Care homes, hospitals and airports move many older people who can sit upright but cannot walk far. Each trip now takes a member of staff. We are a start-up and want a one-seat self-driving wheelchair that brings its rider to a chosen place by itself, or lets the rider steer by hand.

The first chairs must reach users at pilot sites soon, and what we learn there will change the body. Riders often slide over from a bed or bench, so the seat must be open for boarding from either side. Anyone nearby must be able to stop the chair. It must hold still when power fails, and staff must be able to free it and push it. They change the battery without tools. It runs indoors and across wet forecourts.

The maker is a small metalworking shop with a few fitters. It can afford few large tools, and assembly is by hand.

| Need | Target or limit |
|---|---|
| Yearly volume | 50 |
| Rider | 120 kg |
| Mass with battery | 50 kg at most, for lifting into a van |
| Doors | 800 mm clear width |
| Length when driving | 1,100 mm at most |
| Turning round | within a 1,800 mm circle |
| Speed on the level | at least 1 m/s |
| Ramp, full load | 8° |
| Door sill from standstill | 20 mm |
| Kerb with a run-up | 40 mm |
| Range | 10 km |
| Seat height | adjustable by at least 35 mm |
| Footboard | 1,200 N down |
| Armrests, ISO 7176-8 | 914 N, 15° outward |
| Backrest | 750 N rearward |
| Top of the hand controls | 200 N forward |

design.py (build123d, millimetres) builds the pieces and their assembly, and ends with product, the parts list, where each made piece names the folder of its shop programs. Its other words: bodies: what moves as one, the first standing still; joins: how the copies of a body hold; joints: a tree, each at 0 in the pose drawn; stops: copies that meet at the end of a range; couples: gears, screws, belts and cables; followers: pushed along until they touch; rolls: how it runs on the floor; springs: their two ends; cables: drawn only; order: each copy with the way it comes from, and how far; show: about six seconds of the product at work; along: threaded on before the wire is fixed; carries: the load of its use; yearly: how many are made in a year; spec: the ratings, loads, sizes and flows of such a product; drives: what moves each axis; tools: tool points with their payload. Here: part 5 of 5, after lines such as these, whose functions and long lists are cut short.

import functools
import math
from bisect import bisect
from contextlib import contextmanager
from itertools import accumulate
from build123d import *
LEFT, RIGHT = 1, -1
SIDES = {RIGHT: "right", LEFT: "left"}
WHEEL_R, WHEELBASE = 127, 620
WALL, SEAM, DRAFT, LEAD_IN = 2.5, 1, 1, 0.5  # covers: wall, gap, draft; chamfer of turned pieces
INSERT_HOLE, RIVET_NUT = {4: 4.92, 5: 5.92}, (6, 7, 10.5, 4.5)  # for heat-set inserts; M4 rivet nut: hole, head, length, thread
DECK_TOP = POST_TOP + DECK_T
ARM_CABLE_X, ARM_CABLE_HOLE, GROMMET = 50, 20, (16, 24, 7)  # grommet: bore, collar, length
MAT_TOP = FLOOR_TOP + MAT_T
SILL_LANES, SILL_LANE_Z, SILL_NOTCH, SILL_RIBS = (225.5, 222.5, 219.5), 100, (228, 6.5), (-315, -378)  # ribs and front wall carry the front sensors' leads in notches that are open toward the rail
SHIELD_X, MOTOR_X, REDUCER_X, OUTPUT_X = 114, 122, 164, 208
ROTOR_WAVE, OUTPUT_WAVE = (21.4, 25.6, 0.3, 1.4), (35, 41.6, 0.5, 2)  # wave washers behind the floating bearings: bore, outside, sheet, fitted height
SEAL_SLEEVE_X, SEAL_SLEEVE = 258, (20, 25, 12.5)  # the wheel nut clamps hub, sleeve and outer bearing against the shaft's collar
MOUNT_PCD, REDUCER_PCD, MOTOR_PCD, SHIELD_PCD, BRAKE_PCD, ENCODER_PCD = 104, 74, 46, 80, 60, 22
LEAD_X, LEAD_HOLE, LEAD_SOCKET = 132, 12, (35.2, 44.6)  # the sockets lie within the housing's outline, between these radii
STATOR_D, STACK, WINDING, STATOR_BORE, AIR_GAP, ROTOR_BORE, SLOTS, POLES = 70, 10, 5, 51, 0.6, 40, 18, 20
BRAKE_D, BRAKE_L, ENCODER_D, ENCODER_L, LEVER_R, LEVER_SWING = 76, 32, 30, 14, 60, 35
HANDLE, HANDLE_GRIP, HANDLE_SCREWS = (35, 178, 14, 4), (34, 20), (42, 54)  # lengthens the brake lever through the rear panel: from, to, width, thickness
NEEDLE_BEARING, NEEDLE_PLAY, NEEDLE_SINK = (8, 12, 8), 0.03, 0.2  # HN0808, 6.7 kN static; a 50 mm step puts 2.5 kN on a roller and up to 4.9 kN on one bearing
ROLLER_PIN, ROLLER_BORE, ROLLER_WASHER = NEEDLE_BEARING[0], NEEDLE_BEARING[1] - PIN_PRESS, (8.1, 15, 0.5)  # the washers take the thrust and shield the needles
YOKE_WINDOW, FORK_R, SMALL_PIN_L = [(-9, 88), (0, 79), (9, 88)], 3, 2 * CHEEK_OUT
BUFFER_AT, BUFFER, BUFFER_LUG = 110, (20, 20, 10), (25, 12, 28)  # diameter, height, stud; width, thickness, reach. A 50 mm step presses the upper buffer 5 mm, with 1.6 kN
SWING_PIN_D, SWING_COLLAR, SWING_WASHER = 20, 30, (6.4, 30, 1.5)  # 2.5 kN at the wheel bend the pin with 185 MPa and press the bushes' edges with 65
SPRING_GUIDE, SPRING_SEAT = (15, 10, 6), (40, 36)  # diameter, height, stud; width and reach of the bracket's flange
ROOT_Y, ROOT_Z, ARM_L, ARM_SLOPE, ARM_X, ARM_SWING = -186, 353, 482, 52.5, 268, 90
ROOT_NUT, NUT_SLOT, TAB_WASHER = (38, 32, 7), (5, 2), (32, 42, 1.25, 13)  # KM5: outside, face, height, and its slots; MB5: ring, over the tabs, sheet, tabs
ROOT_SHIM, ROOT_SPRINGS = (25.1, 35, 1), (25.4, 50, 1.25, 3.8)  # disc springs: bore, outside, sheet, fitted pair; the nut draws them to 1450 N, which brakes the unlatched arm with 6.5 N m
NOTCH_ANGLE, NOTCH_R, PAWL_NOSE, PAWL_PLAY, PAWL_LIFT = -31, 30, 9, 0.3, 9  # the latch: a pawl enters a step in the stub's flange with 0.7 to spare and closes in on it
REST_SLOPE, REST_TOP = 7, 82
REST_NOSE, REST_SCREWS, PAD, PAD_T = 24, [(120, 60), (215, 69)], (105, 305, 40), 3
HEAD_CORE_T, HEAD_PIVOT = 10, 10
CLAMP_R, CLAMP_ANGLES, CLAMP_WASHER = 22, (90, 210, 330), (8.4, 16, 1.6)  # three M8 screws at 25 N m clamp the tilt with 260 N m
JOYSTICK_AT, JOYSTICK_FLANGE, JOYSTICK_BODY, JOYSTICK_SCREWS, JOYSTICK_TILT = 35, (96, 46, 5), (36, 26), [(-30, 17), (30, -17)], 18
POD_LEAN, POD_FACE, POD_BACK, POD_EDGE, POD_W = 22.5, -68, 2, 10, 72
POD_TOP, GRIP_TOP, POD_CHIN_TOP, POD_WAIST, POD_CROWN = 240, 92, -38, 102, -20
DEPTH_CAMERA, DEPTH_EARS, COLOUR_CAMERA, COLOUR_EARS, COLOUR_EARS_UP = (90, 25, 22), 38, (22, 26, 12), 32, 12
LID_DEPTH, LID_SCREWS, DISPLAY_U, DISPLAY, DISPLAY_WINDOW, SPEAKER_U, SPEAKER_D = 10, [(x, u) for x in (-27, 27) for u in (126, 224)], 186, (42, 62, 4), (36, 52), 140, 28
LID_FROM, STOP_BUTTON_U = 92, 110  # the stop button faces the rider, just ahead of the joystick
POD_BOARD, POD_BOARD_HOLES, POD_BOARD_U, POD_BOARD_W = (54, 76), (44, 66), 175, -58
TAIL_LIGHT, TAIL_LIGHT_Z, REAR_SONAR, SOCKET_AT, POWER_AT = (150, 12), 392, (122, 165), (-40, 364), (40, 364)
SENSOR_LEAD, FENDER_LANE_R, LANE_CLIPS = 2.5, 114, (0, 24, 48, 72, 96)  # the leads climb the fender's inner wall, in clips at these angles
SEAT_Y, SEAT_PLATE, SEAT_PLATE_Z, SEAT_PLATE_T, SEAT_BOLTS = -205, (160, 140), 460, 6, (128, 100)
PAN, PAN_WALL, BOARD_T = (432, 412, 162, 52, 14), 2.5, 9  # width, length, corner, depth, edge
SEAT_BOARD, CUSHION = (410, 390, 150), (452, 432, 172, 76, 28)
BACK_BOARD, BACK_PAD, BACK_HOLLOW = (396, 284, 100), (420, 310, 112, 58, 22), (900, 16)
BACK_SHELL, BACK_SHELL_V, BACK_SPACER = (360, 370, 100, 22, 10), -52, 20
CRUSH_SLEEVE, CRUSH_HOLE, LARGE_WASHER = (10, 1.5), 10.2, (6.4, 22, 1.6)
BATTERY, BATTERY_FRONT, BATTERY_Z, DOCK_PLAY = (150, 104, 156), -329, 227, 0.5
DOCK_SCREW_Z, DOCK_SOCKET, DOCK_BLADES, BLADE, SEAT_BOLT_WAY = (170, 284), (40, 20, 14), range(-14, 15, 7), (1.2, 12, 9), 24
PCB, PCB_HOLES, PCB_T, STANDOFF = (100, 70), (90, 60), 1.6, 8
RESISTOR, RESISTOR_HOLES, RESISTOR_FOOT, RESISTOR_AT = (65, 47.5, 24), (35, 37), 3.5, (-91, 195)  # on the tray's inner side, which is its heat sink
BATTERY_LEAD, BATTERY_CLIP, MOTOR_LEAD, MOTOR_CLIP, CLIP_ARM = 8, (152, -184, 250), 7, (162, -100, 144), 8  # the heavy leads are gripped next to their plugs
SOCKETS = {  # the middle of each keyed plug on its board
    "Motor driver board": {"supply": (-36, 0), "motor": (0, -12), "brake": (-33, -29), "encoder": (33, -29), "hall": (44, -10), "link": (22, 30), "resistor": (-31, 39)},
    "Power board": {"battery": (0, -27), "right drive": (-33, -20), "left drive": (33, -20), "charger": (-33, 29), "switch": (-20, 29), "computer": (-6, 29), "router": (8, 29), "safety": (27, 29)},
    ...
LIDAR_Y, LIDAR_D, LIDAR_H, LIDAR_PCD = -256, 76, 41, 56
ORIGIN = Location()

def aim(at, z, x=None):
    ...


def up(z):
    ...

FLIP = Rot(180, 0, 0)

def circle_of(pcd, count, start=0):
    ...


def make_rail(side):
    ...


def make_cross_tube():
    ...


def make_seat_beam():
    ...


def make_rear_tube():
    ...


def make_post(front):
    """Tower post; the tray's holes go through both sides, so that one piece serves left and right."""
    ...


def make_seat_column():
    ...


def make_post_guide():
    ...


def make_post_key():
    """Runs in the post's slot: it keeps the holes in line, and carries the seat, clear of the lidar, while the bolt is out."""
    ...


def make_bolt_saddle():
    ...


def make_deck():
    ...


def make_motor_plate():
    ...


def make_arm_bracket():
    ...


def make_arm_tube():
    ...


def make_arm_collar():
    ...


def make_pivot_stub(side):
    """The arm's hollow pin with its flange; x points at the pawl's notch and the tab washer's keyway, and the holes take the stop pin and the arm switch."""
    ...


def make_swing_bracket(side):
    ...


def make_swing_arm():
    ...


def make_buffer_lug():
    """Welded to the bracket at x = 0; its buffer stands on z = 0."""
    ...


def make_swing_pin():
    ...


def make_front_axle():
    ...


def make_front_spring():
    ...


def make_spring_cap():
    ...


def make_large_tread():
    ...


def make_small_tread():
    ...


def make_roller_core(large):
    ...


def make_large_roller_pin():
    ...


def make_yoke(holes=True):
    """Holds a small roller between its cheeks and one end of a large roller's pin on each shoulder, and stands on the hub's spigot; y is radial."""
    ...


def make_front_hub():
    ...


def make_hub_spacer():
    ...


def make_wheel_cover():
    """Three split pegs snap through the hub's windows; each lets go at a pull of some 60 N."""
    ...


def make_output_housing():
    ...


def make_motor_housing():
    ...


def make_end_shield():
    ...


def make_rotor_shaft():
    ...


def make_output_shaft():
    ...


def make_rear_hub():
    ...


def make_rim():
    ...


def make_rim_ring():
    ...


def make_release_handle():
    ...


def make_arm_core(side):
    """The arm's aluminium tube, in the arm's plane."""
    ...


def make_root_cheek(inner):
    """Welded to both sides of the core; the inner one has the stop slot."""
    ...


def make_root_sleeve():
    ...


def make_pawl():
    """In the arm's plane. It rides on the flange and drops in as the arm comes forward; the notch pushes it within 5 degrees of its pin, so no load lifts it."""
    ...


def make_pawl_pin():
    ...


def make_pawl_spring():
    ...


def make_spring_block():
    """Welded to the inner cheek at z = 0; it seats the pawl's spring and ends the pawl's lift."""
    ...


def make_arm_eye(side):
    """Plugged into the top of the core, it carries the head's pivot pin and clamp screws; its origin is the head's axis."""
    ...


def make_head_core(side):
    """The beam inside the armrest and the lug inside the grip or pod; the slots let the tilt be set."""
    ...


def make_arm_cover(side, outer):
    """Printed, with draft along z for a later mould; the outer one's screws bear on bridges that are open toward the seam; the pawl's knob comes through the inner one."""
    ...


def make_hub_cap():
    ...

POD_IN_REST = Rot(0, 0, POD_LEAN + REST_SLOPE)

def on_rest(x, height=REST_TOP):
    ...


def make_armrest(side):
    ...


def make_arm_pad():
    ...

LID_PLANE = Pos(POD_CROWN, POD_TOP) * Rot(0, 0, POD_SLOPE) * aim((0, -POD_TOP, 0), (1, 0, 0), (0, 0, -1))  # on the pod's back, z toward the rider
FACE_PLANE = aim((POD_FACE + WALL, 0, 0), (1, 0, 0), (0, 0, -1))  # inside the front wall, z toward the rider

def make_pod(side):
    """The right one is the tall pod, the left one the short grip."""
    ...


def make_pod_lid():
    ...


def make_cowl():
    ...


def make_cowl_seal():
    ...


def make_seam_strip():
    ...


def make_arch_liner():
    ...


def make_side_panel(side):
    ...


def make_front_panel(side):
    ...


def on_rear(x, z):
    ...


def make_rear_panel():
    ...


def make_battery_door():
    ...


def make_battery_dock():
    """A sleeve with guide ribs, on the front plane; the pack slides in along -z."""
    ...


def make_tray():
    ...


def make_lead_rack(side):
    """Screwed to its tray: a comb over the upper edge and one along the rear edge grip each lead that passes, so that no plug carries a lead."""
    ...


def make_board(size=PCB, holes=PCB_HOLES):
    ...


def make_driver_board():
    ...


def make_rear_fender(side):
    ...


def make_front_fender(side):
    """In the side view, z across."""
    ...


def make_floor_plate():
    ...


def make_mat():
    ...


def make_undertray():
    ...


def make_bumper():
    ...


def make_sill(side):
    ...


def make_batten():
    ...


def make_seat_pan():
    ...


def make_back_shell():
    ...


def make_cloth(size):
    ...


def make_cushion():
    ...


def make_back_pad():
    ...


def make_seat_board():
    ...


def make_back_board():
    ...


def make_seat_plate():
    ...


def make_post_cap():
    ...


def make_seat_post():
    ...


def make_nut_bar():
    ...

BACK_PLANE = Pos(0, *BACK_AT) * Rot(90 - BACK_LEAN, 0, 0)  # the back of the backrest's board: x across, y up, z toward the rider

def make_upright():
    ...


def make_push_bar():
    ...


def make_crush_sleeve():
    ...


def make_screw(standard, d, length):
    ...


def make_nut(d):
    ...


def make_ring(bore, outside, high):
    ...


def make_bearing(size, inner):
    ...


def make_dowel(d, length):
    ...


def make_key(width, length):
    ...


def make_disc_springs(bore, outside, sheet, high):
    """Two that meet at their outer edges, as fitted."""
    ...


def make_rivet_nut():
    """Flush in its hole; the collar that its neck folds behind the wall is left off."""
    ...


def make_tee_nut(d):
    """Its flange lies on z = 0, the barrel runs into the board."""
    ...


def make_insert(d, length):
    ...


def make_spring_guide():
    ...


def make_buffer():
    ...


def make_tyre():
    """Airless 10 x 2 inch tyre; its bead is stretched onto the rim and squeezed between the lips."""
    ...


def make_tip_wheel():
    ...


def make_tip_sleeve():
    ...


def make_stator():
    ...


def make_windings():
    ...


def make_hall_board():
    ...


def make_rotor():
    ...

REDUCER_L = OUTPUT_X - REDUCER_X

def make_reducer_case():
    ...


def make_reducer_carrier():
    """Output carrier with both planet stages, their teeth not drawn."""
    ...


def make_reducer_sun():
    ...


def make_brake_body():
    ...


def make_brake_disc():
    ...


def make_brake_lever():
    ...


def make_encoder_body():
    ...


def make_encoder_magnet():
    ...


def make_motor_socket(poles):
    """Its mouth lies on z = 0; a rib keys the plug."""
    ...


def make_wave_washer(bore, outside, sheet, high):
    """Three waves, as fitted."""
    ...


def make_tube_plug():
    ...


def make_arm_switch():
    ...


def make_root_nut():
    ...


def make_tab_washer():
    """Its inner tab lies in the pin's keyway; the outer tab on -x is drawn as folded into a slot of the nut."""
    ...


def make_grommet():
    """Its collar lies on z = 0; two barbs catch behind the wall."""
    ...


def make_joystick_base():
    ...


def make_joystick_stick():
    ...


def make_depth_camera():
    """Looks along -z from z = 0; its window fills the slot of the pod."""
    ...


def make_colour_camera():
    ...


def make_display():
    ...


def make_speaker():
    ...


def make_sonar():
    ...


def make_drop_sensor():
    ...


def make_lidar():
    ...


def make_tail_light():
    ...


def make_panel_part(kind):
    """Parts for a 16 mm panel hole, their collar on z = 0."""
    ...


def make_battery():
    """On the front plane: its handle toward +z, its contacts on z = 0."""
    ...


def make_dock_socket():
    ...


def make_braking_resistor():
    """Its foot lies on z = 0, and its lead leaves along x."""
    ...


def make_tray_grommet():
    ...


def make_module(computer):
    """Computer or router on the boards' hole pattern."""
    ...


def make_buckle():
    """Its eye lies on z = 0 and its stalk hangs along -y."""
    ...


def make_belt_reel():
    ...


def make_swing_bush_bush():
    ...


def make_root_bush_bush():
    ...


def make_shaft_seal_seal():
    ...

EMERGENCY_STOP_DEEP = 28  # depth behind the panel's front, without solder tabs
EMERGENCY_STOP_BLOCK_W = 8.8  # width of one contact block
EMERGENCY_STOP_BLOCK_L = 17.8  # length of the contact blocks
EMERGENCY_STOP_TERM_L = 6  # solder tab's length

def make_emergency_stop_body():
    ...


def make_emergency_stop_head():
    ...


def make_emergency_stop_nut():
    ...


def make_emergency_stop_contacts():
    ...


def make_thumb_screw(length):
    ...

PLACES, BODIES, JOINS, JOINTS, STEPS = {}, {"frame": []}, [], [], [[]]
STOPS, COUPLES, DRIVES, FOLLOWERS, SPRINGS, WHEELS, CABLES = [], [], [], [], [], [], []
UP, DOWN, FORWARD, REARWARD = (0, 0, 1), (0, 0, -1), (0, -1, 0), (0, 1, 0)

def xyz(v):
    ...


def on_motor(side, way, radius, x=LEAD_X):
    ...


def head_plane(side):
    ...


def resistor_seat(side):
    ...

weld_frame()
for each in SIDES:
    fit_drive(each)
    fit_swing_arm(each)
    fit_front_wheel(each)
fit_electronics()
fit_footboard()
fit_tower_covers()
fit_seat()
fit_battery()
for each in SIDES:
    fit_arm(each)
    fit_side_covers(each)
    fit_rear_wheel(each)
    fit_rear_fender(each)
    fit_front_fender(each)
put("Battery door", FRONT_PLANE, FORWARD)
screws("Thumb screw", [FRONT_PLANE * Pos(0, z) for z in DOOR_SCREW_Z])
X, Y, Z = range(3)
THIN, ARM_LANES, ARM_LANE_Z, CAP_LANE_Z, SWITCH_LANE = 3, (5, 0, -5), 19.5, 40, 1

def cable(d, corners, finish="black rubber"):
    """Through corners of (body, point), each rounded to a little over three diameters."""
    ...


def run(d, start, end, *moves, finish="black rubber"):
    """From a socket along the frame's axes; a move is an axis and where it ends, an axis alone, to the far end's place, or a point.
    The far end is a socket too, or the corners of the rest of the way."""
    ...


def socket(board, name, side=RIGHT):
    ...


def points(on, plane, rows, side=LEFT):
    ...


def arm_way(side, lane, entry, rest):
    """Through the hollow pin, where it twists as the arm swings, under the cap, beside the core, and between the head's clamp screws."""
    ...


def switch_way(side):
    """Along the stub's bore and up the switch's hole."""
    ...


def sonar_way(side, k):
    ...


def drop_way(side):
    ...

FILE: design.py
def wire_pod():
    """The joystick, the stop button, the loudspeaker and the display go to the armrest board."""
    head, rest = "right head", head_plane(RIGHT)
    pod = rest * POD_IN_REST
    board, lid = pod * FACE_PLANE * Pos(0, POD_BOARD_U, BOARD_FACE - POD_FACE - WALL), pod * LID_PLANE
    plug = lambda name, high, pin=0: [(head, (board * Pos(*SOCKETS["Armrest board"][name], z) * Pos(0, pin)).position) for z in (high, 0)]
    behind_lid = lambda x, u, back: points(head, lid, [(x, u, -WALL - back), (x, u, -WALL - back - 9)])
    cable(THIN, points(head, rest, [(JOYSTICK_AT - JOYSTICK_BODY[0] / 2, 66, -6), (-2, 66, -6), (-62, 66, -13)]) + plug("joystick", 22))
    cable(2, behind_lid(0, DISPLAY_U + 8, DISPLAY[2]) + plug("display", 14))
    tab_u, tab_z = STOP_BUTTON_U + EMERGENCY_STOP_BLOCK_L / 2 - 2, -EMERGENCY_STOP_DEEP - EMERGENCY_STOP_TERM_L / 2
    for k, finish in ((-1, RED), (1, "black rubber")):  # a twin lead for each of the button's contacts, and a wire for each pole of the loudspeaker
        x = k * EMERGENCY_STOP_BLOCK_W / 2
        cable(2, points(head, lid, [(x, tab_u, tab_z), (x, 128, -28), (-21, 147 + 2 * k, -22 + 3 * k)]) + plug("stop", 20 + 3 * k, 2 * k), finish)
        cable(1, behind_lid(4 * k, SPEAKER_U, 10) + plug("speaker", 14 + 2 * k, k), finish)


DRIVER, POWER, SAFETY, COMPUTER, ROUTER = "Motor driver board", "Power board", "Safety controller board", "Navigation computer", "Router"
CAMERA_BACK, COLOUR_BACK, BOARD_FACE = POD_FACE + WALL + DEPTH_CAMERA[2], POD_FACE + WALL + COLOUR_CAMERA[2], POD_BOARD_W + PCB_T
LINK_Z, LINK_U = SOCKETS["Armrest board"]["link"][0], POD_BOARD_U + SOCKETS["Armrest board"]["link"][1]
TO_DEPTH_CAMERA = [(-10.5, 0, 9.5), (-10.5, 40, 8), (CAMERA_BACK, 40, 8)]
TO_ARMREST_BOARD = [(-5.5, 0, 9.5), (-5.5, 30, 9.5), (-15, 75, 19), (-15, 100, 19), (-40, 120, 18), (-40, LINK_U, LINK_Z), (BOARD_FACE, LINK_U, LINK_Z)]
TO_COLOUR_CAMERA = [(-0.5, 0, 9.5), (-0.5, 40, 6), (-38, 72, 5), (-38, 100, 6), (COLOUR_BACK, 100, 6)]
RED, GREY, ORANGE = "red rubber", "grey rubber", "orange rubber"
wire_pod()
for each in SIDES:
    run(MOTOR_LEAD, socket(DRIVER, "motor", each), on_motor(each, FORWARD, LEAD_SOCKET[1] - 1), (X, each * MOTOR_CLIP[0]), (Y, -86), Vector(each * LEAD_X, -56, WHEEL_R), finish=ORANGE)
    run(5, socket(DRIVER, "hall", each), on_motor(each, UP, LEAD_SOCKET[1] - 1), (X, each * 164), (Z, 192), Y, X, finish=GREY)
    run(4, socket(DRIVER, "resistor", each), resistor_seat(each) * Pos(RESISTOR[0] / 2, 0, RESISTOR[2] / 2), (X, each * 144), (Y, -36), X, finish=RED)
    for way, d, x, finish in ((FORWARD, 4, LEAD_X + 2, ORANGE), (UP, 2, LEAD_X - 1.5, GREY)):  # the stator's own leads
        run(d, on_motor(each, way, LEAD_SOCKET[0], x), on_motor(each, way, STATOR_D / 2 - 2.5, x), finish=finish)
run(BATTERY_LEAD, socket(POWER, "battery"), aim((0, BATTERY_FRONT + BATTERY[1] + DOCK_SOCKET[2], BATTERY_Z), REARWARD), (X, -BATTERY_CLIP[0]), (Y, BATTERY_CLIP[1]), (Z, 312), (X, -52), Z, X, finish=RED)
run(7, socket(POWER, "right drive"), socket(DRIVER, "supply", RIGHT), (X, -152), (Y, -40), Z, Y, finish=RED)
run(7, socket(POWER, "left drive"), socket(DRIVER, "supply", LEFT), (X, -160), (Z, 286), (Y, -40), (X, 152), Z, Y, finish=RED)
run(THIN, socket(COMPUTER, 0, LEFT), arm_way(RIGHT, 0, ARM_CABLE_X - 3, TO_DEPTH_CAMERA), (X, 148), Y, (Z, 316), X)
run(THIN, socket(COMPUTER, 1, LEFT), arm_way(RIGHT, 2, ARM_CABLE_X - 3, TO_COLOUR_CAMERA), (X, 148), (Z, 316), X, Y)
run(THIN, socket(COMPUTER, 2, LEFT), arm_way(LEFT, 0, ARM_CABLE_X + 3, TO_DEPTH_CAMERA), (X, 148), (Z, 316), X, Y)
run(4.5, socket(SAFETY, "armrest"), arm_way(RIGHT, 1, 3 - ARM_CABLE_X, TO_ARMREST_BOARD), (X, -140), (Z, 316), (Y, -154), X, Y, finish=GREY)
run(SENSOR_LEAD, socket(SAFETY, "right arm"), switch_way(RIGHT), (X, -148), (Z, 312), Y, X, finish=GREY)
run(3.5, socket(DRIVER, "brake", RIGHT), on_motor(RIGHT, UP, BRAKE_D / 2, SHIELD_X - 20), (X, -144), (Z, 177), (Y, -24), X, Y)
run(3.5, socket(DRIVER, "encoder", RIGHT), on_motor(RIGHT, FORWARD, 21, SHIELD_X - BRAKE_L - 9), (X, -140), (Y, -92), (Z, 104), X, Z, finish=GREY)
run(THIN, socket(SAFETY, "right drive"), socket(DRIVER, "link", RIGHT), (X, -140), Z, Y, finish=GREY)
for lane, name in enumerate(("sonar 1", "sonar 2", "drop")):
    right, left = (drop_way(each) if name == "drop" else sonar_way(each, lane) for each in SIDES)
    run(SENSOR_LEAD, socket(SAFETY, f"right {name}"), right, (X, -150), Vector(-SILL_LANES[lane], -228 - 4 * lane, 130), Z)
    run(SENSOR_LEAD, socket(SAFETY, f"left {name}"), left, (X, -144), Vector(-144, -224 - 4 * lane, 142), X, Z)
run(2.5, socket(SAFETY, "right rear"), on_rear(-REAR_SONAR[0], REAR_SONAR[1]) * up(-14) * FLIP, (X, -146), (Z, 182), (Y, -8), X, (Y, 96), Z)
run(SENSOR_LEAD, socket(SAFETY, "left arm"), switch_way(LEFT), (X, -140), (Z, 310), (X, 32), Y, X, finish=GREY)
run(3.5, socket(DRIVER, "brake", LEFT), on_motor(LEFT, UP, BRAKE_D / 2, SHIELD_X - 20), (X, 138), (Y, -182), (Z, 177), (Y, -24), X, Y)
run(3.5, socket(DRIVER, "encoder", LEFT), on_motor(LEFT, FORWARD, 21, SHIELD_X - BRAKE_L - 9), (X, 140), (Z, 104), X, Z, finish=GREY)
run(THIN, socket(SAFETY, "left drive"), socket(DRIVER, "link", LEFT), (X, -142), Vector(-142, -216, 176), (X, 144), Vector(144, -190, 186), Y, finish=GREY)
run(2.5, socket(SAFETY, "left rear"), on_rear(REAR_SONAR[0], REAR_SONAR[1]) * up(-14) * FLIP, (X, -138), Vector(-138, -208, 160), (X, 138), (Z, 204), (Y, -8), X, (Y, 96), Z)
run(6, socket(POWER, "safety"), socket(SAFETY, "power"), (X, -144), Y)
run(4, socket(POWER, "computer"), socket(COMPUTER, 6, LEFT), (X, -144), (Z, 316), Y, (X, 144), Z, finish=RED)
run(4, socket(POWER, "router"), socket(ROUTER, 6, LEFT), (X, -144), Z, (Y, -44), (X, 140), Y, finish=RED)
run(4, socket(POWER, "charger"), on_rear(*SOCKET_AT) * up(-16) * FLIP, (X, -144), (Y, 32), X, Z, finish=RED)
run(4, socket(POWER, "switch"), on_rear(*POWER_AT) * up(-26) * FLIP, (X, -144), (Z, 320), (X, 4), Z, X, finish=RED)
run(THIN, socket(SAFETY, "computer"), socket(COMPUTER, 4, LEFT), (X, -140), (Z, 312), (X, 128), Y, (X, 148), Z, finish=GREY)
run(2.5, socket(SAFETY, "tail"), on_rear(0, TAIL_LIGHT_Z) * up(-6) * FLIP, (X, -138), (Y, -28), (Z, 320), X, Z)
run(4, socket(COMPUTER, 5, LEFT), socket(ROUTER, 0, LEFT), (X, 144), Y, finish=GREY)
run(4, socket(COMPUTER, 3, LEFT), Pos(0, LIDAR_Y, DECK_TOP) * FLIP, (X, 148), (Z, 316), (X, 52), (Z, 400), X, Y)


def copies(piece, shape):
    return [place * shape for place in PLACES[piece]]


if __name__ == "__main__":
    assembly = Compound(children=[
        *copies("Right rail", make_rail(RIGHT)),  # Right rail
        *copies("Left rail", make_rail(LEFT)),  # Left rail
        *copies("Cross tube", make_cross_tube()),  # Cross tube
        *copies("Seat beam", make_seat_beam()),  # Seat beam
        *copies("Rear tube", make_rear_tube()),  # Rear tube
        *copies("Front post", make_post(True)),  # Front post
        *copies("Rear post", make_post(False)),  # Rear post
        *copies("Seat column", make_seat_column()),  # Seat column
        *copies("Post guide", make_post_guide()),  # Post guide
        *copies("Post key", make_post_key()),  # Post key
        *copies("Bolt saddle", make_bolt_saddle()),  # Bolt saddle
        *copies("Deck", make_deck()),  # Deck
        *copies("Motor plate", make_motor_plate()),  # Motor plate
        *copies("Arm bracket", make_arm_bracket()),  # Arm bracket
        *copies("Arm tube", make_arm_tube()),  # Arm tube
        *copies("Arm collar", make_arm_collar()),  # Arm collar
        *copies("Seat post", make_seat_post()),  # Seat post
        *copies("Seat plate", make_seat_plate()),  # Seat plate
        *copies("Post cap", make_post_cap()),  # Post cap
        *copies("Upright", make_upright()),  # Upright
        *copies("Push bar", make_push_bar()),  # Push bar
        *copies("Crush sleeve", make_crush_sleeve()),  # Crush sleeve
        *copies("Nut bar", make_nut_bar()),  # Nut bar
        *copies("Right pivot stub", make_pivot_stub(RIGHT)),  # Right pivot stub
        *copies("Left pivot stub", make_pivot_stub(LEFT)),  # Left pivot stub
        *copies("Right swing bracket", make_swing_bracket(RIGHT)),  # Right swing bracket
        *copies("Left swing bracket", make_swing_bracket(LEFT)),  # Left swing bracket
        *copies("Swing pin", make_swing_pin()),  # Swing pin
        *copies("Buffer lug", make_buffer_lug()),  # Buffer lug
        *copies("Swing arm", make_swing_arm()),  # Swing arm
        *copies("Front axle", make_front_axle()),  # Front axle
        *copies("Front spring", make_front_spring()),  # Front spring
        *copies("Spring cap", make_spring_cap()),  # Spring cap
        *copies("Front hub", make_front_hub()),  # Front hub
        *copies("Hub spacer", make_hub_spacer()),  # Hub spacer
        *copies("Yoke", make_yoke()),  # Yoke
        *copies("Large roller pin", make_large_roller_pin()),  # Large roller pin
        *copies("Large roller core", make_roller_core(True)),  # Large roller core
        *copies("Small roller core", make_roller_core(False)),  # Small roller core
        *copies("Large roller tread", make_large_tread()),  # Large roller tread
        *copies("Small roller tread", make_small_tread()),  # Small roller tread
        *copies("Wheel cover", make_wheel_cover()),  # Wheel cover
        *copies("Output housing", make_output_housing()),  # Output housing
        *copies("Motor housing", make_motor_housing()),  # Motor housing
        *copies("End shield", make_end_shield()),  # End shield
        *copies("Rotor shaft", make_rotor_shaft()),  # Rotor shaft
        *copies("Output shaft", make_output_shaft()),  # Output shaft
        *copies("Rear hub", make_rear_hub()),  # Rear hub
        *copies("Rim", make_rim()),  # Rim
        *copies("Rim ring", make_rim_ring()),  # Rim ring
        *copies("Release handle", make_release_handle()),  # Release handle
        *copies("Right arm core", make_arm_core(RIGHT)),  # Right arm core
        *copies("Left arm core", make_arm_core(LEFT)),  # Left arm core
        *copies("Inner cheek", make_root_cheek(True)),  # Inner cheek
        *copies("Outer cheek", make_root_cheek(False)),  # Outer cheek
        *copies("Root sleeve", make_root_sleeve()),  # Root sleeve
        *copies("Spring block", make_spring_block()),  # Spring block
        *copies("Pawl", make_pawl()),  # Pawl
        *copies("Pawl pin", make_pawl_pin()),  # Pawl pin
        *copies("Pawl spring", make_pawl_spring()),  # Pawl spring
        *copies("Head core", make_head_core(LEFT)),  # Head core
        *copies("Pod core", make_head_core(RIGHT)),  # Pod core
        *copies("Right arm eye", make_arm_eye(RIGHT)),  # Right arm eye
        *copies("Left arm eye", make_arm_eye(LEFT)),  # Left arm eye
        *copies("Right outer arm cover", make_arm_cover(RIGHT, True)),  # Right outer arm cover
        *copies("Left outer arm cover", make_arm_cover(LEFT, True)),  # Left outer arm cover
        *copies("Right inner arm cover", make_arm_cover(RIGHT, False)),  # Right inner arm cover
        *copies("Left inner arm cover", make_arm_cover(LEFT, False)),  # Left inner arm cover
        *copies("Right armrest", make_armrest(RIGHT)),  # Right armrest
        *copies("Left armrest", make_armrest(LEFT)),  # Left armrest
        *copies("Arm pad", make_arm_pad()),  # Arm pad
        *copies("Hub cap", make_hub_cap()),  # Hub cap
        *copies("Pod", make_pod(RIGHT)),  # Pod
        *copies("Grip", make_pod(LEFT)),  # Grip
        *copies("Pod lid", make_pod_lid()),  # Pod lid
        *copies("Cowl", make_cowl()),  # Cowl
        *copies("Rear panel", make_rear_panel()),  # Rear panel
        *copies("Battery door", make_battery_door()),  # Battery door
        *copies("Bumper", make_bumper()),  # Bumper
        *copies("Right side panel", make_side_panel(RIGHT)),  # Right side panel
        *copies("Left side panel", make_side_panel(LEFT)),  # Left side panel
        *copies("Right front panel", make_front_panel(RIGHT)),  # Right front panel
        *copies("Left front panel", make_front_panel(LEFT)),  # Left front panel
        *copies("Right rear fender", make_rear_fender(RIGHT)),  # Right rear fender
        *copies("Left rear fender", make_rear_fender(LEFT)),  # Left rear fender
        *copies("Right front fender", make_front_fender(RIGHT)),  # Right front fender
        *copies("Left front fender", make_front_fender(LEFT)),  # Left front fender
        *copies("Right sill", make_sill(RIGHT)),  # Right sill
        *copies("Left sill", make_sill(LEFT)),  # Left sill
        *copies("Battery dock", make_battery_dock()),  # Battery dock
        *copies("Tray", make_tray()),  # Tray
        *copies("Right lead rack", make_lead_rack(RIGHT)),  # Right lead rack
        *copies("Left lead rack", make_lead_rack(LEFT)),  # Left lead rack
        *copies("Floor plate", make_floor_plate()),  # Floor plate
        *copies("Mat", make_mat()),  # Mat
        *copies("Undertray", make_undertray()),  # Undertray
        *copies("Arch liner", make_arch_liner()),  # Arch liner
        *copies("Cowl seal", make_cowl_seal()),  # Cowl seal
        *copies("Seam strip", make_seam_strip()),  # Seam strip
        *copies("Seat pan", make_seat_pan()),  # Seat pan
        *copies("Back shell", make_back_shell()),  # Back shell
        *copies("Cushion", make_cushion()),  # Cushion
        *copies("Back pad", make_back_pad()),  # Back pad
        *copies("Cushion cover", make_cloth(CUSHION)),  # Cushion cover
        *copies("Back cover", make_cloth(BACK_PAD)),  # Back cover
        *copies("Batten", make_batten()),  # Batten
        *copies("Seat board", make_seat_board()),  # Seat board
        *copies("Back board", make_back_board()),  # Back board
        *copies("Motor driver board", make_driver_board()),  # Motor driver board
        *copies("Power board", make_board()),  # Power board
        *copies("Safety controller board", make_board()),  # Safety controller board
        *copies("Armrest board", make_board(POD_BOARD, POD_BOARD_HOLES)),  # Armrest board
        *copies("Cap screw M3x20", make_screw("ISO4762", 3, 20)),  # Cap screw M3x20
        *copies("Cap screw M4x16", make_screw("ISO4762", 4, 16)),  # Cap screw M4x16
        *copies("Cap screw M4x40", make_screw("ISO4762", 4, 40)),  # Cap screw M4x40
        *copies("Cap screw M5x20", make_screw("ISO4762", 5, 20)),  # Cap screw M5x20
        *copies("Cap screw M5x30", make_screw("ISO4762", 5, 30)),  # Cap screw M5x30
        *copies("Cap screw M6x14", make_screw("ISO4762", 6, 14)),  # Cap screw M6x14
        *copies("Cap screw M8x16", make_screw("ISO4762", 8, 16)),  # Cap screw M8x16
        *copies("Cap screw M8x25", make_screw("ISO4762", 8, 25)),  # Cap screw M8x25
        *copies("Cap screw M8x40", make_screw("ISO4762", 8, 40)),  # Cap screw M8x40
        *copies("Button screw M4x8", make_screw("ISO7380", 4, 8)),  # Button screw M4x8
        *copies("Button screw M4x10", make_screw("ISO7380", 4, 10)),  # Button screw M4x10
        *copies("Button screw M4x12", make_screw("ISO7380", 4, 12)),  # Button screw M4x12
        *copies("Button screw M4x16", make_screw("ISO7380", 4, 16)),  # Button screw M4x16
        *copies("Button screw M4x35", make_screw("ISO7380", 4, 35)),  # Button screw M4x35
        *copies("Button screw M6x12", make_screw("ISO7380", 6, 12)),  # Button screw M6x12
        *copies("Button screw M6x16", make_screw("ISO7380", 6, 16)),  # Button screw M6x16
        *copies("Button screw M6x40", make_screw("ISO7380", 6, 40)),  # Button screw M6x40
        *copies("Button screw M6x60", make_screw("ISO7380", 6, 60)),  # Button screw M6x60
        *copies("Button screw M8x60", make_screw("ISO7380", 8, 60)),  # Button screw M8x60
        *copies("Countersunk screw M4x16", make_screw("ISO10642", 4, 16)),  # Countersunk screw M4x16
        *copies("Pan screw M3x6", make_screw("ISO7045", 3, 6)),  # Pan screw M3x6
        *copies("Tapping screw 2.9x9.5", make_screw("TAPPING", 2.9, 9.5)),  # Tapping screw 2.9x9.5
        *copies("Tapping screw 4.2x9.5", make_screw("TAPPING", 4.2, 9.5)),  # Tapping screw 4.2x9.5
        *copies("Tapping screw 4.2x13", make_screw("TAPPING", 4.2, 13)),  # Tapping screw 4.2x13
        *copies("Lock nut M8", make_nut(8)),  # Lock nut M8
        *copies("Lock nut M12", make_nut(12)),  # Lock nut M12
        *copies("Rivet nut", make_rivet_nut()),  # Rivet nut
        *copies("Panel nut", make_nut(16)),  # Panel nut
        *copies("Washer M8", make_ring(*CLAMP_WASHER)),  # Washer M8
        *copies("Washer M12", make_ring(13, 24, 2.5)),  # Washer M12
        *copies("Small washer M12", make_ring(13, 20, 2)),  # Small washer M12
        *copies("Large washer M6", make_ring(*LARGE_WASHER)),  # Large washer M6
        *copies("Swing washer", make_ring(*SWING_WASHER)),  # Swing washer
        *copies("Root shim", make_ring(*ROOT_SHIM)),  # Root shim
        *copies("Root springs", make_disc_springs(*ROOT_SPRINGS)),  # Root springs
        *copies("Tab washer", make_tab_washer()),  # Tab washer
        *copies("Root nut", make_root_nut()),  # Root nut
        *copies("Rotor wave washer", make_wave_washer(*ROTOR_WAVE)),  # Rotor wave washer
        *copies("Output wave washer", make_wave_washer(*OUTPUT_WAVE)),  # Output wave washer
        *copies("Thumb screw", make_thumb_screw(16)),  # Thumb screw
        *copies("Latch knob", make_thumb_screw(8)),  # Latch knob
        *copies("Needle bearing", make_ring(ROLLER_PIN + NEEDLE_PLAY, *NEEDLE_BEARING[1:])),  # Needle bearing
        *copies("Roller washer", make_ring(*ROLLER_WASHER)),  # Roller washer
        *copies("Bearing 6000 inner ring", make_bearing("6000", True)),  # Bearing 6000 inner ring
        *copies("Bearing 6000 outer ring", make_bearing("6000", False)),  # Bearing 6000 outer ring
        *copies("Bearing 6003 inner ring", make_bearing("6003", True)),  # Bearing 6003 inner ring
        *copies("Bearing 6003 outer ring", make_bearing("6003", False)),  # Bearing 6003 outer ring
        *copies("Bearing 6004 inner ring", make_bearing("6004", True)),  # Bearing 6004 inner ring
        *copies("Bearing 6004 outer ring", make_bearing("6004", False)),  # Bearing 6004 outer ring
        *copies("Small roller pin", make_dowel(ROLLER_PIN, SMALL_PIN_L)),  # Small roller pin
        *copies("Arm stop pin", make_dowel(10, 20)),  # Arm stop pin
        *copies("Head pivot pin", make_dowel(HEAD_PIVOT, 20)),  # Head pivot pin
        *copies("Key 3x3x10", make_key(3, 10)),  # Key 3x3x10
        *copies("Key 5x5x40", make_key(5, 40)),  # Key 5x5x40
        *copies("Swing bush", make_swing_bush_bush()),  # Swing bush
        *copies("Root bush", make_root_bush_bush()),  # Root bush
        *copies("Buffer", make_buffer()),  # Buffer
        *copies("Spring guide", make_spring_guide()),  # Spring guide
        *copies("Shaft seal", make_shaft_seal_seal()),  # Shaft seal
        *copies("Seal sleeve", make_ring(*SEAL_SLEEVE)),  # Seal sleeve
        *copies("Motor socket", make_motor_socket(3)),  # Motor socket
        *copies("Hall socket", make_motor_socket(5)),  # Hall socket
        *copies("Tube plug", make_tube_plug()),  # Tube plug
        *copies("Grommet", make_grommet()),  # Grommet
        *copies("Tray grommet", make_tray_grommet()),  # Tray grommet
        *copies("Tee nut M6", make_tee_nut(6)),  # Tee nut M6
        *copies("Tee nut M8", make_tee_nut(8)),  # Tee nut M8
        *copies("Insert M5", make_insert(5, 10)),  # Insert M5
        *copies("Standoff", make_ring(3, 4.2, STANDOFF)),  # Standoff
        *copies("Back spacer", make_ring(6.4, 15, BACK_SPACER)),  # Back spacer
        *copies("Tyre", make_tyre()),  # Tyre
        *copies("Anti-tip wheel", make_tip_wheel()),  # Anti-tip wheel
        *copies("Anti-tip sleeve", make_tip_sleeve()),  # Anti-tip sleeve
        *copies("Stator", make_stator()),  # Stator
        *copies("Windings", make_windings()),  # Windings
        *copies("Hall board", make_hall_board()),  # Hall board
        *copies("Rotor", make_rotor()),  # Rotor
        *copies("Reducer case", make_reducer_case()),  # Reducer case
        *copies("Reducer carrier", make_reducer_carrier()),  # Reducer carrier
        *copies("Reducer sun", make_reducer_sun()),  # Reducer sun
        *copies("Brake body", make_brake_body()),  # Brake body
        *copies("Brake disc", make_brake_disc()),  # Brake disc
        *copies("Brake lever", make_brake_lever()),  # Brake lever
        *copies("Encoder body", make_encoder_body()),  # Encoder body
        *copies("Encoder magnet", make_encoder_magnet()),  # Encoder magnet
        *copies("Arm switch", make_arm_switch()),  # Arm switch
        *copies("Joystick base", make_joystick_base()),  # Joystick base
        *copies("Joystick stick", make_joystick_stick()),  # Joystick stick
        *copies("Depth camera", make_depth_camera()),  # Depth camera
        *copies("Colour camera", make_colour_camera()),  # Colour camera
        *copies("Display", make_display()),  # Display
        *copies("Speaker", make_speaker()),  # Speaker
        *copies("Sonar", make_sonar()),  # Sonar
        *copies("Drop sensor", make_drop_sensor()),  # Drop sensor
        *copies("Lidar", make_lidar()),  # Lidar
        *copies("Tail light", make_tail_light()),  # Tail light
        *copies("Charge socket", make_panel_part("socket")),  # Charge socket
        *copies("Power switch", make_panel_part("switch")),  # Power switch
        *copies("Stop button body", make_emergency_stop_body()),  # Stop button body
        *copies("Stop button head", make_emergency_stop_head()),  # Stop button head
        *copies("Stop button nut", make_emergency_stop_nut()),  # Stop button nut
        *copies("Stop button contacts", make_emergency_stop_contacts()),  # Stop button contacts
        *copies("Battery", make_battery()),  # Battery
        *copies("Dock socket", make_dock_socket()),  # Dock socket
        *copies("Braking resistor", make_braking_resistor()),  # Braking resistor
        *copies("Navigation computer", make_module(True)),  # Navigation computer
        *copies("Router", make_module(False)),  # Router
        *copies("Belt buckle", make_buckle()),  # Belt buckle
        *copies("Belt reel", make_belt_reel()),  # Belt reel
    ])

STEEL, STRONG_STEEL, SHAFT_STEEL, ALUMINIUM, SHEET_ALUMINIUM = "mild steel S235", "structural steel S355", "steel C45", "aluminium 6061-T6", "aluminium 5052-H32"
NYLON = "PA12"  # a pilot series sinters and paints its covers; the arm covers are moulded in ABS only after it
POWDER, ANODISED, WHITE, TREAD, UPHOLSTERY = "black paint", "black anodised aluminium", "#f2f2f5 paint", "#3c3c4a plastic", "#77778a fabric"
MOTOR = "frameless brushless motor 70 x 10, bore 40, 0.75 N m, 24 V 12 A, 2900 rpm, Hall sensors"
REDUCER = "two-stage planetary reducer 32:1, 90 mm, 60 N m, hexagon socket 17"
BRAKE = "spring-applied brake 2 N m, 24 V 15 W, bore 10, with a detented release lever and its switch"
ENCODER = "magnetic quadrature encoder kit, 1024 lines, 5 V, bore 8"
JOYSTICK = "Hall-effect joystick with two mirrored outputs an axis, two keys and a latching on/off key, spring centred, 5 V"
STOP_BUTTON = "emergency stop button 16 mm, 30 mm head, twist release, 2 NC"
BUSH = "filled pa6 with solid lubricant"
TIP_WHEEL = "anti-tip wheel 50 x 18, polyurethane, with its axle sleeve"


def made(name, material, finish, **more):
    return {"folder": name.lower().replace(" ", "_"), "material": material, "finish": finish, **more}


def bought(what, finish=None, grams=None, **more):
    return {"bought": what, **({"finish": finish, "grams": grams} if finish else {}), **more}


def thread(d, z0, z1, place=ORIGIN, male=False, pitch=None):
    return {"male": male, "d": d, "pitch": pitch or {3: 0.5, 4: 0.7, 5: 0.8, 6: 1, 8: 1.25}[d], "from": xyz(place * up(z0)), "to": xyz(place * up(z1))}


product = {
    "name": "Self-driving wheelchair",
    "yearly": 50,  # a pilot series for care homes, hospitals and airports
    "pieces": {
        "Right rail": made("Right rail", STRONG_STEEL, POWDER),
        "Left rail": made("Left rail", STRONG_STEEL, POWDER),
        "Cross tube": made("Cross tube", STRONG_STEEL, POWDER),
        "Seat beam": made("Seat beam", STRONG_STEEL, POWDER),
        "Rear tube": made("Rear tube", STEEL, POWDER),
        "Front post": made("Front post", STRONG_STEEL, POWDER),
        "Rear post": made("Rear post", STEEL, POWDER),
        "Seat column": made("Seat column", STRONG_STEEL, POWDER),

        "Post guide": made("Post guide", STEEL, POWDER),
        "Post key": made("Post key", STEEL, POWDER),
        "Bolt saddle": made("Bolt saddle", STEEL, POWDER),
        "Deck": made("Deck", STEEL, POWDER),
        "Motor plate": made("Motor plate", STRONG_STEEL, POWDER),
        "Arm bracket": made("Arm bracket", STEEL, POWDER),
        "Arm tube": made("Arm tube", STEEL, POWDER),
        "Arm collar": made("Arm collar", STEEL, POWDER),
        "Seat post": made("Seat post", STRONG_STEEL, POWDER),
        "Seat plate": made("Seat plate", STRONG_STEEL, POWDER),
        "Post cap": made("Post cap", STRONG_STEEL, POWDER),
        "Upright": made("Upright", STRONG_STEEL, POWDER),
        "Push bar": made("Push bar", STRONG_STEEL, POWDER),
        "Crush sleeve": made("Crush sleeve", STEEL, POWDER),
        "Nut bar": made("Nut bar", STEEL, POWDER),
        "Right pivot stub": made("Right pivot stub", STRONG_STEEL, POWDER),
        "Left pivot stub": made("Left pivot stub", STRONG_STEEL, POWDER),
        "Right swing bracket": made("Right swing bracket", STRONG_STEEL, POWDER),
        "Left swing bracket": made("Left swing bracket", STRONG_STEEL, POWDER),
        "Swing pin": made("Swing pin", STRONG_STEEL, POWDER),
        "Buffer lug": made("Buffer lug", STEEL, POWDER),
        "Swing arm": made("Swing arm", ALUMINIUM, ANODISED),
        "Front axle": made("Front axle", SHAFT_STEEL, "zinc steel"),
        "Front spring": made("Front spring", "spring steel", "zinc steel"),
        "Spring cap": made("Spring cap", STEEL, "zinc steel"),
        "Front hub": made("Front hub", ALUMINIUM, ANODISED),
        "Hub spacer": made("Hub spacer", "stainless steel 304", "stainless steel"),
        "Yoke": made("Yoke", "aluminium A356", POWDER),  # the foundry also heat treats it to T6
        "Large roller pin": made("Large roller pin", "bearing steel 100Cr6", "ground steel"),
        "Large roller core": made("Large roller core", ALUMINIUM, ANODISED),
        "Small roller core": made("Small roller core", ALUMINIUM, ANODISED),
        "Large roller tread": made("Large roller tread", "TPU", TREAD),
        "Small roller tread": made("Small roller tread", "TPU", TREAD),
        "Wheel cover": made("Wheel cover", NYLON, "#26262a paint"),
        "Output housing": made("Output housing", ALUMINIUM, ANODISED),
        "Motor housing": made("Motor housing", ALUMINIUM, ANODISED),
        "End shield": made("End shield", SHAFT_STEEL, "blackened steel"),
        "Rotor shaft": made("Rotor shaft", SHAFT_STEEL, "steel"),
        "Output shaft": made("Output shaft", "alloy steel 42CrMo4", "zinc steel"),
        "Rear hub": made("Rear hub", SHAFT_STEEL, "zinc steel"),
        "Rim": made("Rim", "aluminium A356", "aluminium", inside="black paint"),  # the foundry also heat treats it to T6
        "Rim ring": made("Rim ring", SHEET_ALUMINIUM, ANODISED),
        "Release handle": made("Release handle", SHEET_ALUMINIUM, "red paint"),
        "Right arm core": made("Right arm core", ALUMINIUM, "aluminium"),
        "Left arm core": made("Left arm core", ALUMINIUM, "aluminium"),
        "Inner cheek": made("Inner cheek", ALUMINIUM, "aluminium"),
        "Outer cheek": made("Outer cheek", ALUMINIUM, "aluminium"),
        "Root sleeve": made("Root sleeve", ALUMINIUM, "aluminium"),
        "Spring block": made("Spring block", ALUMINIUM, "aluminium"),
        "Pawl": made("Pawl", STRONG_STEEL, "zinc steel"),
        "Pawl pin": made("Pawl pin", SHAFT_STEEL, "zinc steel"),
        "Pawl spring": made("Pawl spring", "spring steel", "zinc steel"),
        "Head core": made("Head core", ALUMINIUM, "aluminium"),
        "Pod core": made("Pod core", ALUMINIUM, "aluminium"),
        "Right arm eye": made("Right arm eye", "aluminium 7075-T6", "aluminium"),
        "Left arm eye": made("Left arm eye", "aluminium 7075-T6", "aluminium"),
        "Right outer arm cover": made("Right outer arm cover", NYLON, WHITE),
        "Left outer arm cover": made("Left outer arm cover", NYLON, WHITE),
        "Right inner arm cover": made("Right inner arm cover", NYLON, WHITE),
        "Left inner arm cover": made("Left inner arm cover", NYLON, WHITE),
        "Right armrest": made("Right armrest", NYLON, WHITE),
        "Left armrest": made("Left armrest", NYLON, WHITE),
        "Arm pad": made("Arm pad", "rubber EPDM", "#9a9aa6 plastic"),
        "Hub cap": made("Hub cap", NYLON, "#b4dcd8 paint"),
        "Pod": made("Pod", NYLON, WHITE),
        "Grip": made("Grip", NYLON, WHITE),
        "Pod lid": made("Pod lid", NYLON, WHITE),
        "Cowl": made("Cowl", NYLON, WHITE),
        "Rear panel": made("Rear panel", NYLON, WHITE),
        "Battery door": made("Battery door", NYLON, WHITE),
        "Bumper": made("Bumper", NYLON, WHITE),
        "Right side panel": made("Right side panel", NYLON, WHITE),
        "Left side panel": made("Left side panel", NYLON, WHITE),
        "Right front panel": made("Right front panel", NYLON, WHITE),
        "Left front panel": made("Left front panel", NYLON, WHITE),
        "Right rear fender": made("Right rear fender", NYLON, WHITE),
        "Left rear fender": made("Left rear fender", NYLON, WHITE),
        "Right front fender": made("Right front fender", NYLON, WHITE),
        "Left front fender": made("Left front fender", NYLON, WHITE),
        "Right sill": made("Right sill", NYLON, WHITE),
        "Left sill": made("Left sill", NYLON, WHITE),
        "Battery dock": made("Battery dock", NYLON, "dark grey plastic"),
        "Tray": made("Tray", SHEET_ALUMINIUM, "aluminium"),
        "Right lead rack": made("Right lead rack", NYLON, "dark grey plastic"),
        "Left lead rack": made("Left lead rack", NYLON, "dark grey plastic"),
        "Floor plate": made("Floor plate", ALUMINIUM, "aluminium"),
        "Mat": made("Mat", "rubber EPDM", "#dcdce4 plastic"),
        "Undertray": made("Undertray", "ABS", "black plastic"),
        "Arch liner": made("Arch liner", "ABS", "black plastic"),
        "Cowl seal": made("Cowl seal", "rubber EPDM", "black rubber"),
        "Seam strip": made("Seam strip", "rubber EPDM", "black rubber"),
        "Seat pan": made("Seat pan", "ABS", "black plastic"),
        "Back shell": made("Back shell", "ABS", "#9cb45a plastic"),
        "Cushion": made("Cushion", "foam", "#e6dcb4 foam"),
        "Back pad": made("Back pad", "foam", "dark grey foam"),
        "Cushion cover": made("Cushion cover", "fabric", UPHOLSTERY),
        "Back cover": made("Back cover", "fabric", UPHOLSTERY),
        "Batten": made("Batten", "beech", "beech"),
        "Seat board": made("Seat board", "plywood", "plywood"),
        "Back board": made("Back board", "plywood", "dark grey paint"),
        "Motor driver board": made("Motor driver board", "FR4", "green"),
        "Power board": made("Power board", "FR4", "green"),
        "Safety controller board": made("Safety controller board", "FR4", "green"),
        "Armrest board": made("Armrest board", "FR4", "green"),
        "Cap screw M3x20": bought("ISO4762 M3x20"),
        "Cap screw M4x16": bought("ISO4762 M4x16"),
        "Cap screw M4x40": bought("ISO4762 M4x40"),
        "Cap screw M5x20": bought("ISO4762 M5x20"),
        "Cap screw M5x30": bought("ISO4762 M5x30"),
        "Cap screw M6x14": bought("ISO4762 M6x14"),
        "Cap screw M8x16": bought("ISO4762 M8x16"),
        "Cap screw M8x25": bought("ISO4762 M8x25"),
        "Cap screw M8x40": bought("ISO4762 M8x40"),
        "Button screw M4x8": bought("ISO7380 M4x8"),
        "Button screw M4x10": bought("ISO7380 M4x10"),
        "Button screw M4x12": bought("ISO7380 M4x12"),
        "Button screw M4x16": bought("ISO7380 M4x16"),
        "Button screw M4x35": bought("ISO7380 M4x35"),
        "Button screw M6x12": bought("ISO7380 M6x12"),
        "Button screw M6x16": bought("ISO7380 M6x16"),
        "Button screw M6x40": bought("ISO7380 M6x40"),
        "Button screw M6x60": bought("ISO7380 M6x60"),
        "Button screw M8x60": bought("ISO7380 M8x60"),
        "Countersunk screw M4x16": bought("ISO10642 M4x16"),
        "Pan screw M3x6": bought("ISO7045 M3x6"),
        "Tapping screw 2.9x9.5": bought("TAPPING 2.9x9.5"),
        "Tapping screw 4.2x9.5": bought("TAPPING 4.2x9.5"),
        "Tapping screw 4.2x13": bought("TAPPING 4.2x13"),
        "Lock nut M8": bought("ISO7040 M8"),
        "Lock nut M12": bought("ISO7040 M12"),
        "Rivet nut": bought("blind rivet nut M4, small countersunk head, sheet 0.5-3, steel", "zinc steel", 1.1, threads=[thread(4, RIVET_NUT[3] - RIVET_NUT[2], -RIVET_NUT[2])]),
        "Panel nut": bought("panel nut M16 x 1", "nickel", 3, threads=[thread(16, 0, 3, pitch=1)]),
        "Washer M8": bought("ISO7089 M8"),
        "Washer M12": bought("ISO7089 M12"),
        "Small washer M12": bought("small washer ISO 7092 M12", "zinc steel", 3),
        "Large washer M6": bought("large washer 6.4 x 22 x 1.6", "zinc steel", 4),
        "Swing washer": bought("large washer 6.4 x 30 x 1.5", "zinc steel", 8),
        "Root shim": bought("shim ring DIN 988 25 x 35 x 1", "steel", 3.7),
        "Root springs": bought("disc spring DIN 2093 C 50 x 25.4 x 1.25, two face to face, 1450 N as fitted", "blackened steel", 28.6, material="spring steel"),
        "Tab washer": bought("tab washer MB5, DIN 5406", "zinc steel", 6, material="steel"),
        "Root nut": bought("lock nut KM5, M25 x 1.5, DIN 981", "zinc steel", 28, threads=[thread(25, 0, ROOT_NUT[2], pitch=1.5)]),
        "Rotor wave washer": bought("wave washer for bearing 26, 25.6 x 21.4 x 0.3, 40 N at 1.4 high", "blackened spring steel", 0.365, material="spring steel", flexible=True),
        "Output wave washer": bought("wave washer for bearing 42, 41.6 x 35 x 0.5, 75 N at 2 high", "blackened spring steel", 1.558, material="spring steel", flexible=True),
        "Thumb screw": bought("knurled thumb screw M5 x 16, high, head 20 x 11.5", "stainless steel", 16.2, material="stainless steel 303", threads=[thread(5, 0, -16, male=True)]),
        "Latch knob": bought("knurled thumb screw M5 x 8, high, head 20 x 11.5", "stainless steel", 15, material="stainless steel 303", threads=[thread(5, 0, -8, male=True)]),
        "Needle bearing": bought("full-complement drawn-cup needle bearing HN0808, 8 x 12 x 8, greased, static rating 6.7 kN", "steel", 3, material="hardened steel"),
        "Roller washer": bought("plain thrust washer 8 x 15 x 0.5, plastic", "dark grey plastic", 0.1, material=BUSH),
        "Bearing 6000 inner ring": bought("BEARING 6000"),
        "Bearing 6000 outer ring": bought("BEARING 6000"),
        "Bearing 6003 inner ring": bought("BEARING 6003"),
        "Bearing 6003 outer ring": bought("BEARING 6003"),
        "Bearing 6004 inner ring": bought("BEARING 6004"),
        "Bearing 6004 outer ring": bought("BEARING 6004"),
        "Small roller pin": bought("hardened and ground dowel pin 8 h6 x 40, steel", "ground steel", 15.7, material="hardened steel, 60 HRC"),
        "Arm stop pin": bought("hardened dowel pin 10 m6 x 20, steel, ISO 8734", "ground steel", 12.3, material="hardened steel, 60 HRC"),
        "Head pivot pin": bought("hardened dowel pin 10 m6 x 20, steel, ISO 8734", "ground steel", 12.3, material="hardened steel, 60 HRC"),
        "Key 3x3x10": bought("parallel key DIN6885 A 3 x 3 x 10, steel C45", "steel", 0.6),
        "Key 5x5x40": bought("parallel key DIN6885 A 5 x 5 x 40, steel C45", "steel", 7.6),
        "Swing bush": bought("flanged plain bush 20 x 23 x 11.5, flange 30, steel-backed PTFE, 140 MPa", "zinc steel", 11, material="steel, lined with bronze and PTFE"),
        "Root bush": bought("flanged plain bush 25 x 28 x 16.5, flange 35, plastic", "dark grey plastic", 3.7, material=BUSH),
        "Buffer": bought("polyurethane buffer 20 x 20, 80 Shore A, with M6 stud", "black plastic", 14, material="TPU", threads=[thread(6, 0, -BUFFER[2], male=True)]),
        "Spring guide": bought("conical buffer 15 x 10 with M4 stud", "black plastic", 4, threads=[thread(4, 0, -SPRING_GUIDE[2], male=True)]),
        "Shaft seal": bought("rotary shaft seal 25 x 40 x 7, type A, nbr", "black rubber", 11.8, material="rubber"),
        "Seal sleeve": bought("hardened and ground inner ring LR 20 x 25 x 12.5", "ground steel", 17, material="hardened steel, 60 HRC"),
        "Motor socket": bought("sealed keyed socket 12 mm, 3 poles, 16 A, 30 A peak", "black plastic", 3),
        "Hall socket": bought("sealed keyed socket 12 mm, 5 poles, 2 A", "black plastic", 2.5),
        "Tube plug": bought("ribbed end plug for round tube 25 x 2", "black plastic", 3, material="LDPE"),
        "Grommet": bought("snap-in grommet for a 20 mm hole, bore 16, nylon", "black plastic", 1.2, material="PA6"),
        "Tray grommet": bought("open grommet for a 56 mm hole in 2 mm sheet, bore 50, EPDM", "black rubber", 6, material="rubber EPDM"),
        "Tee nut M6": bought("tee nut M6 x 8", "zinc steel", 4, threads=[thread(6, -8, 1.5)]),
        "Tee nut M8": bought("tee nut M8 x 8", "zinc steel", 6, threads=[thread(8, -8, 1.5)]),
        "Insert M5": bought("INSERT M5x10"),
        "Standoff": bought("STANDOFF M3x8"),
        "Back spacer": bought("aluminium spacer 6.4 x 15 x 20", "aluminium", 8),
        "Tyre": bought("airless tyre 10 x 2 inch, microcellular polyurethane", "black rubber", 850, material="rubber"),
        "Anti-tip wheel": bought(TIP_WHEEL, "black plastic", 35),
        "Anti-tip sleeve": bought(TIP_WHEEL, "zinc steel", 12),
        "Stator": bought(MOTOR, "steel", 89, material="laminated silicon steel"),
        "Windings": bought(MOTOR, "copper", 103, material="copper, potted"),
        "Hall board": bought(MOTOR, "green", 3),
        "Rotor": bought(MOTOR, "nickel", 72, material="steel ring with neodymium magnets"),
        "Reducer case": bought(REDUCER, "blackened steel", 620, threads=[thread(4, 2, 10.5, p) for p in circle_of(MOTOR_PCD, 4, 45)] + [thread(5, REDUCER_L, REDUCER_L - 13, p) for p in circle_of(REDUCER_PCD, 4)]),
        "Reducer carrier": bought(REDUCER, "steel", 380),
        "Reducer sun": bought(REDUCER, "steel", 22),
        "Brake body": bought(BRAKE, "zinc steel", 590, threads=[thread(3, BRAKE_L, BRAKE_L - 8, p) for p in circle_of(ENCODER_PCD, 2, 90)]),
        "Brake disc": bought(BRAKE, "black", 53),
        "Brake lever": bought(BRAKE, "zinc steel", 45, threads=[thread(4, BRAKE_L + 4, BRAKE_L, Pos(x, 0)) for x in HANDLE_SCREWS]),
        "Encoder body": bought(ENCODER, "black plastic", 12),
        "Encoder magnet": bought(ENCODER, "nickel", 6),
        "Arm switch": bought("inductive proximity switch 4 x 15, flush, range 1.5 mm, 12 V, NPN, closed while it faces steel, with a three-core lead", "stainless steel", 2),
        "Joystick base": bought(JOYSTICK, "black plastic", 70),
        "Joystick stick": bought(JOYSTICK, "black plastic", 20),
        "Depth camera": bought("colour-and-depth camera, USB, 5 V 2 W", "black plastic", 72),
        "Colour camera": bought("2 MP colour camera, USB, 5 V 0.8 W", "black plastic", 12),
        "Display": bought("2.6 inch TFT display, 3.3 V 0.3 W", "black glass", 22),
        "Speaker": bought("loudspeaker 28 mm, 4 ohm, 2 W", "black", 8),
        "Sonar": bought("sealed ultrasonic sensor 22 mm with its adhesive gasket, 5 V", "black plastic", 9),
        "Drop sensor": bought("sealed time-of-flight drop sensor M16, 1.2 m, 5 V 0.3 W", "black plastic", 12, threads=[thread(16, 0, -14, male=True, pitch=1)]),
        "Lidar": bought("360 degree lidar, 0.33 degree steps, 5 V 2.5 W", "black plastic", 190, threads=[thread(3, 0, 6, p) for p in circle_of(LIDAR_PCD, 3, 90)]),
        "Tail light": bought("blue LED tail strip, 5 V 0.5 W", "#3070ff plastic", 14),
        "Charge socket": bought("GX16 panel socket, 3 pins, 7 A, for the 29.4 V 2 A charger", "nickel", 12, threads=[thread(16, 0, -10, male=True, pitch=1)]),
        "Power switch": bought("sealed latching push switch 16 mm, 36 V 5 A", "stainless steel", 15, threads=[thread(16, 0, -10, male=True, pitch=1)]),
        "Stop button body": bought(STOP_BUTTON, "black plastic", 5, material="pa6", threads=[thread(16, -9.5, -0.5, male=True, pitch=1)]),
        "Stop button head": bought(STOP_BUTTON, "red plastic", 6, material="pa6"),
        "Stop button nut": bought(STOP_BUTTON, "grey plastic", 1.5, material="pa6", threads=[thread(16, -5.9, -2, pitch=1)]),
        "Stop button contacts": bought(STOP_BUTTON, "grey plastic", 5, material="pa6"),
        "Battery": bought("lithium battery pack 7S5P 18650, 25.2 V 12.5 Ah, in a keyed hard case with sprung contacts, 60 A fuse, protection board and thermistor, 50 A peak", "dark grey plastic", 2400),
        "Dock socket": bought("blade socket for the battery pack, 5 poles, 60 A", "black plastic", 25),
        "Braking resistor": bought("aluminium-housed braking resistor 4.7 ohm, 100 W on its heat sink, 200 W for 30 s, with a twin lead", "aluminium", 115),
        "Navigation computer": bought("navigation computer with heat sink, guarded fan and CAN, 12 V 15 W", "black anodised aluminium", 220),
        "Router": bought("4G/5G router with Wi-Fi and Bluetooth, 12 V 4 W", "aluminium", 110),
        "Belt buckle": bought("lap belt buckle on its stalk", "black plastic", 170),
        "Belt reel": bought("lap belt reel with tongue", "black plastic", 330),
    },
    "bodies": BODIES,
    "joins": JOINS,
    "joints": JOINTS,
    "stops": STOPS,
    "couples": COUPLES,
    "drives": DRIVES,
    "followers": FOLLOWERS,
    "springs": SPRINGS,
    "rolls": {"along": list(FORWARD), "wheels": WHEELS},
    # Rails: the pack gives 25.2 V, 50 A peak, through the dock to the power board (XT60, 2 x 6 mm2). There:
    #   RIGHT_DRIVE and LEFT_DRIVE, 25.2 V, each behind a 30 A fuse and a 35 A contactor, to the two driver boards (XT60, 2 x 4 mm2);
    #   LOGIC, 25.2 V 5 A behind the main switch and the rider's on/off key, feeds the stop loop (2 A fuse) and three converters:
    #   +12V 2 A for the computer; +12V_AUX 2 A for router and arm switches; +5V 2 A for safety and armrest boards, tail light, sonars and drop sensors.
    #   The charge socket takes 29.4 V 2 A through a diode and a 4 A fuse, and its third pin blocks driving.
    # Each motor (12 A, 27 A peak): its driver's three half bridges, by the orange 3 x 2.5 mm2 lead; its Hall sensors and its encoder: that driver's
    #   5 V inputs, by a grey lead each; its brake (24 V 0.6 A) and release switch: that driver's brake output and input, by the black lead.
    #   The driver lifts the brake at full power, holds it at a quarter, and lets it close whenever the chair stands: 13 km on a charge.
    #   It reads the current both ways and limits the braking current to 6 A. What a full or cold pack refuses, its chopper sends from 30.5 V on into
    #   that side's braking resistor (4.7 ohm, 6.5 A, 200 W; a 10 degree ramp gives 125 W a side), by a red twin lead.
    # Stop button, on the pod: its first contact makes RUN of LOGIC, through the right arm. RUN feeds both contactors' coils and, by a relay on the safety board,
    #   SAFE, 25.2 V 1.5 A, the only supply of the brakes, the gate drivers and the drivers' controllers. So the button, a broken lead or the latched watchdog
    #   closes the brakes and blocks the bridges whatever a turning motor feeds back. Its second contact is read by the safety board.
    #   At a start SAFE comes first and charges each driver's capacitors through 50 ohm; the contactors close once both drivers report that voltage.
    # Six sonars, two drop sensors and both arm switches, which see the pawls: safety board inputs, a lead and a plug each. The chair reverses only at a crawl, over floor it has seen.
    # Each axis of the joystick gives two mirrored signals; the armrest board and the safety board both stop the chair unless their sum is 5 V within 0.25.
    # Joystick, display and loudspeaker: armrest board. CAN joins safety board, drivers, armrest board (through the right arm) and computer; the safety
    #   and the armrest board terminate it.
    # Both depth cameras and the colour camera (through the arms) and the lidar: the computer's USB ports, 5 V 1.5 A together; the router: Ethernet.
    # The leads lie in the combs and clips of the two racks, in grommets at the trays and the arm tube, on the sills' ribs and in the front fenders' clips.
    # The computer feeds its own fan; air comes in by the side and rear vents and leaves by the cowl's.
    "cables": CABLES,
    "order": STEPS[0],
    "tools": [{"on": "Cushion cover-1", "at": [0, SEAT_Y, 590], "payload_kg": 120}],
    "carries": [{"on": ["Cushion cover-1"], "newtons": 1200}],
    "show": [
        {"move": {"left latch": PAWL_LIFT, "right latch": PAWL_LIFT}, "seconds": 0.3},
        {"move": {"left arm": ARM_SWING, "right arm": ARM_SWING}, "seconds": 1.3},
        {"move": {"left arm": 0, "right arm": 0}, "seconds": 1.3},
        {"move": {"left latch": 0, "right latch": 0}, "seconds": 0.3},
        {"move": {"joystick.tilt": JOYSTICK_TILT}, "seconds": 0.4},
        {"move": {"roll": 800}, "seconds": 2, "steady": True},
        {"move": {"joystick.tilt": 0}, "seconds": 0.4},
    ],
    "spec": {"size": [705, 989, 948], "grams": 57000, "volts": 25.2,
             "loads": [{"joint": "right arm", "newton_metres": 150}, {"on": "Mat-1", "newtons": 1200, "way": list(DOWN), "at": [0, -560, MAT_TOP]},
                       {"on": "Arm pad-2", "newtons": 914, "way": [0.259, 0, -0.966], "at": xyz(head_plane(LEFT) * on_rest(sum(PAD[:2]) / 2, REST_TOP + PAD_T))},  # ISO 7176-8, 15 degrees outward
                       {"on": "Back board-1", "newtons": 750, "way": list(REARWARD), "at": xyz(BACK_PLANE * Pos(0, 100, BOARD_T))},
                       {"on": "Pod-1", "newtons": 200, "way": list(FORWARD), "at": xyz(head_plane(RIGHT) * POD_IN_REST * Pos(POD_FACE, POD_TOP - 20))}]},
}
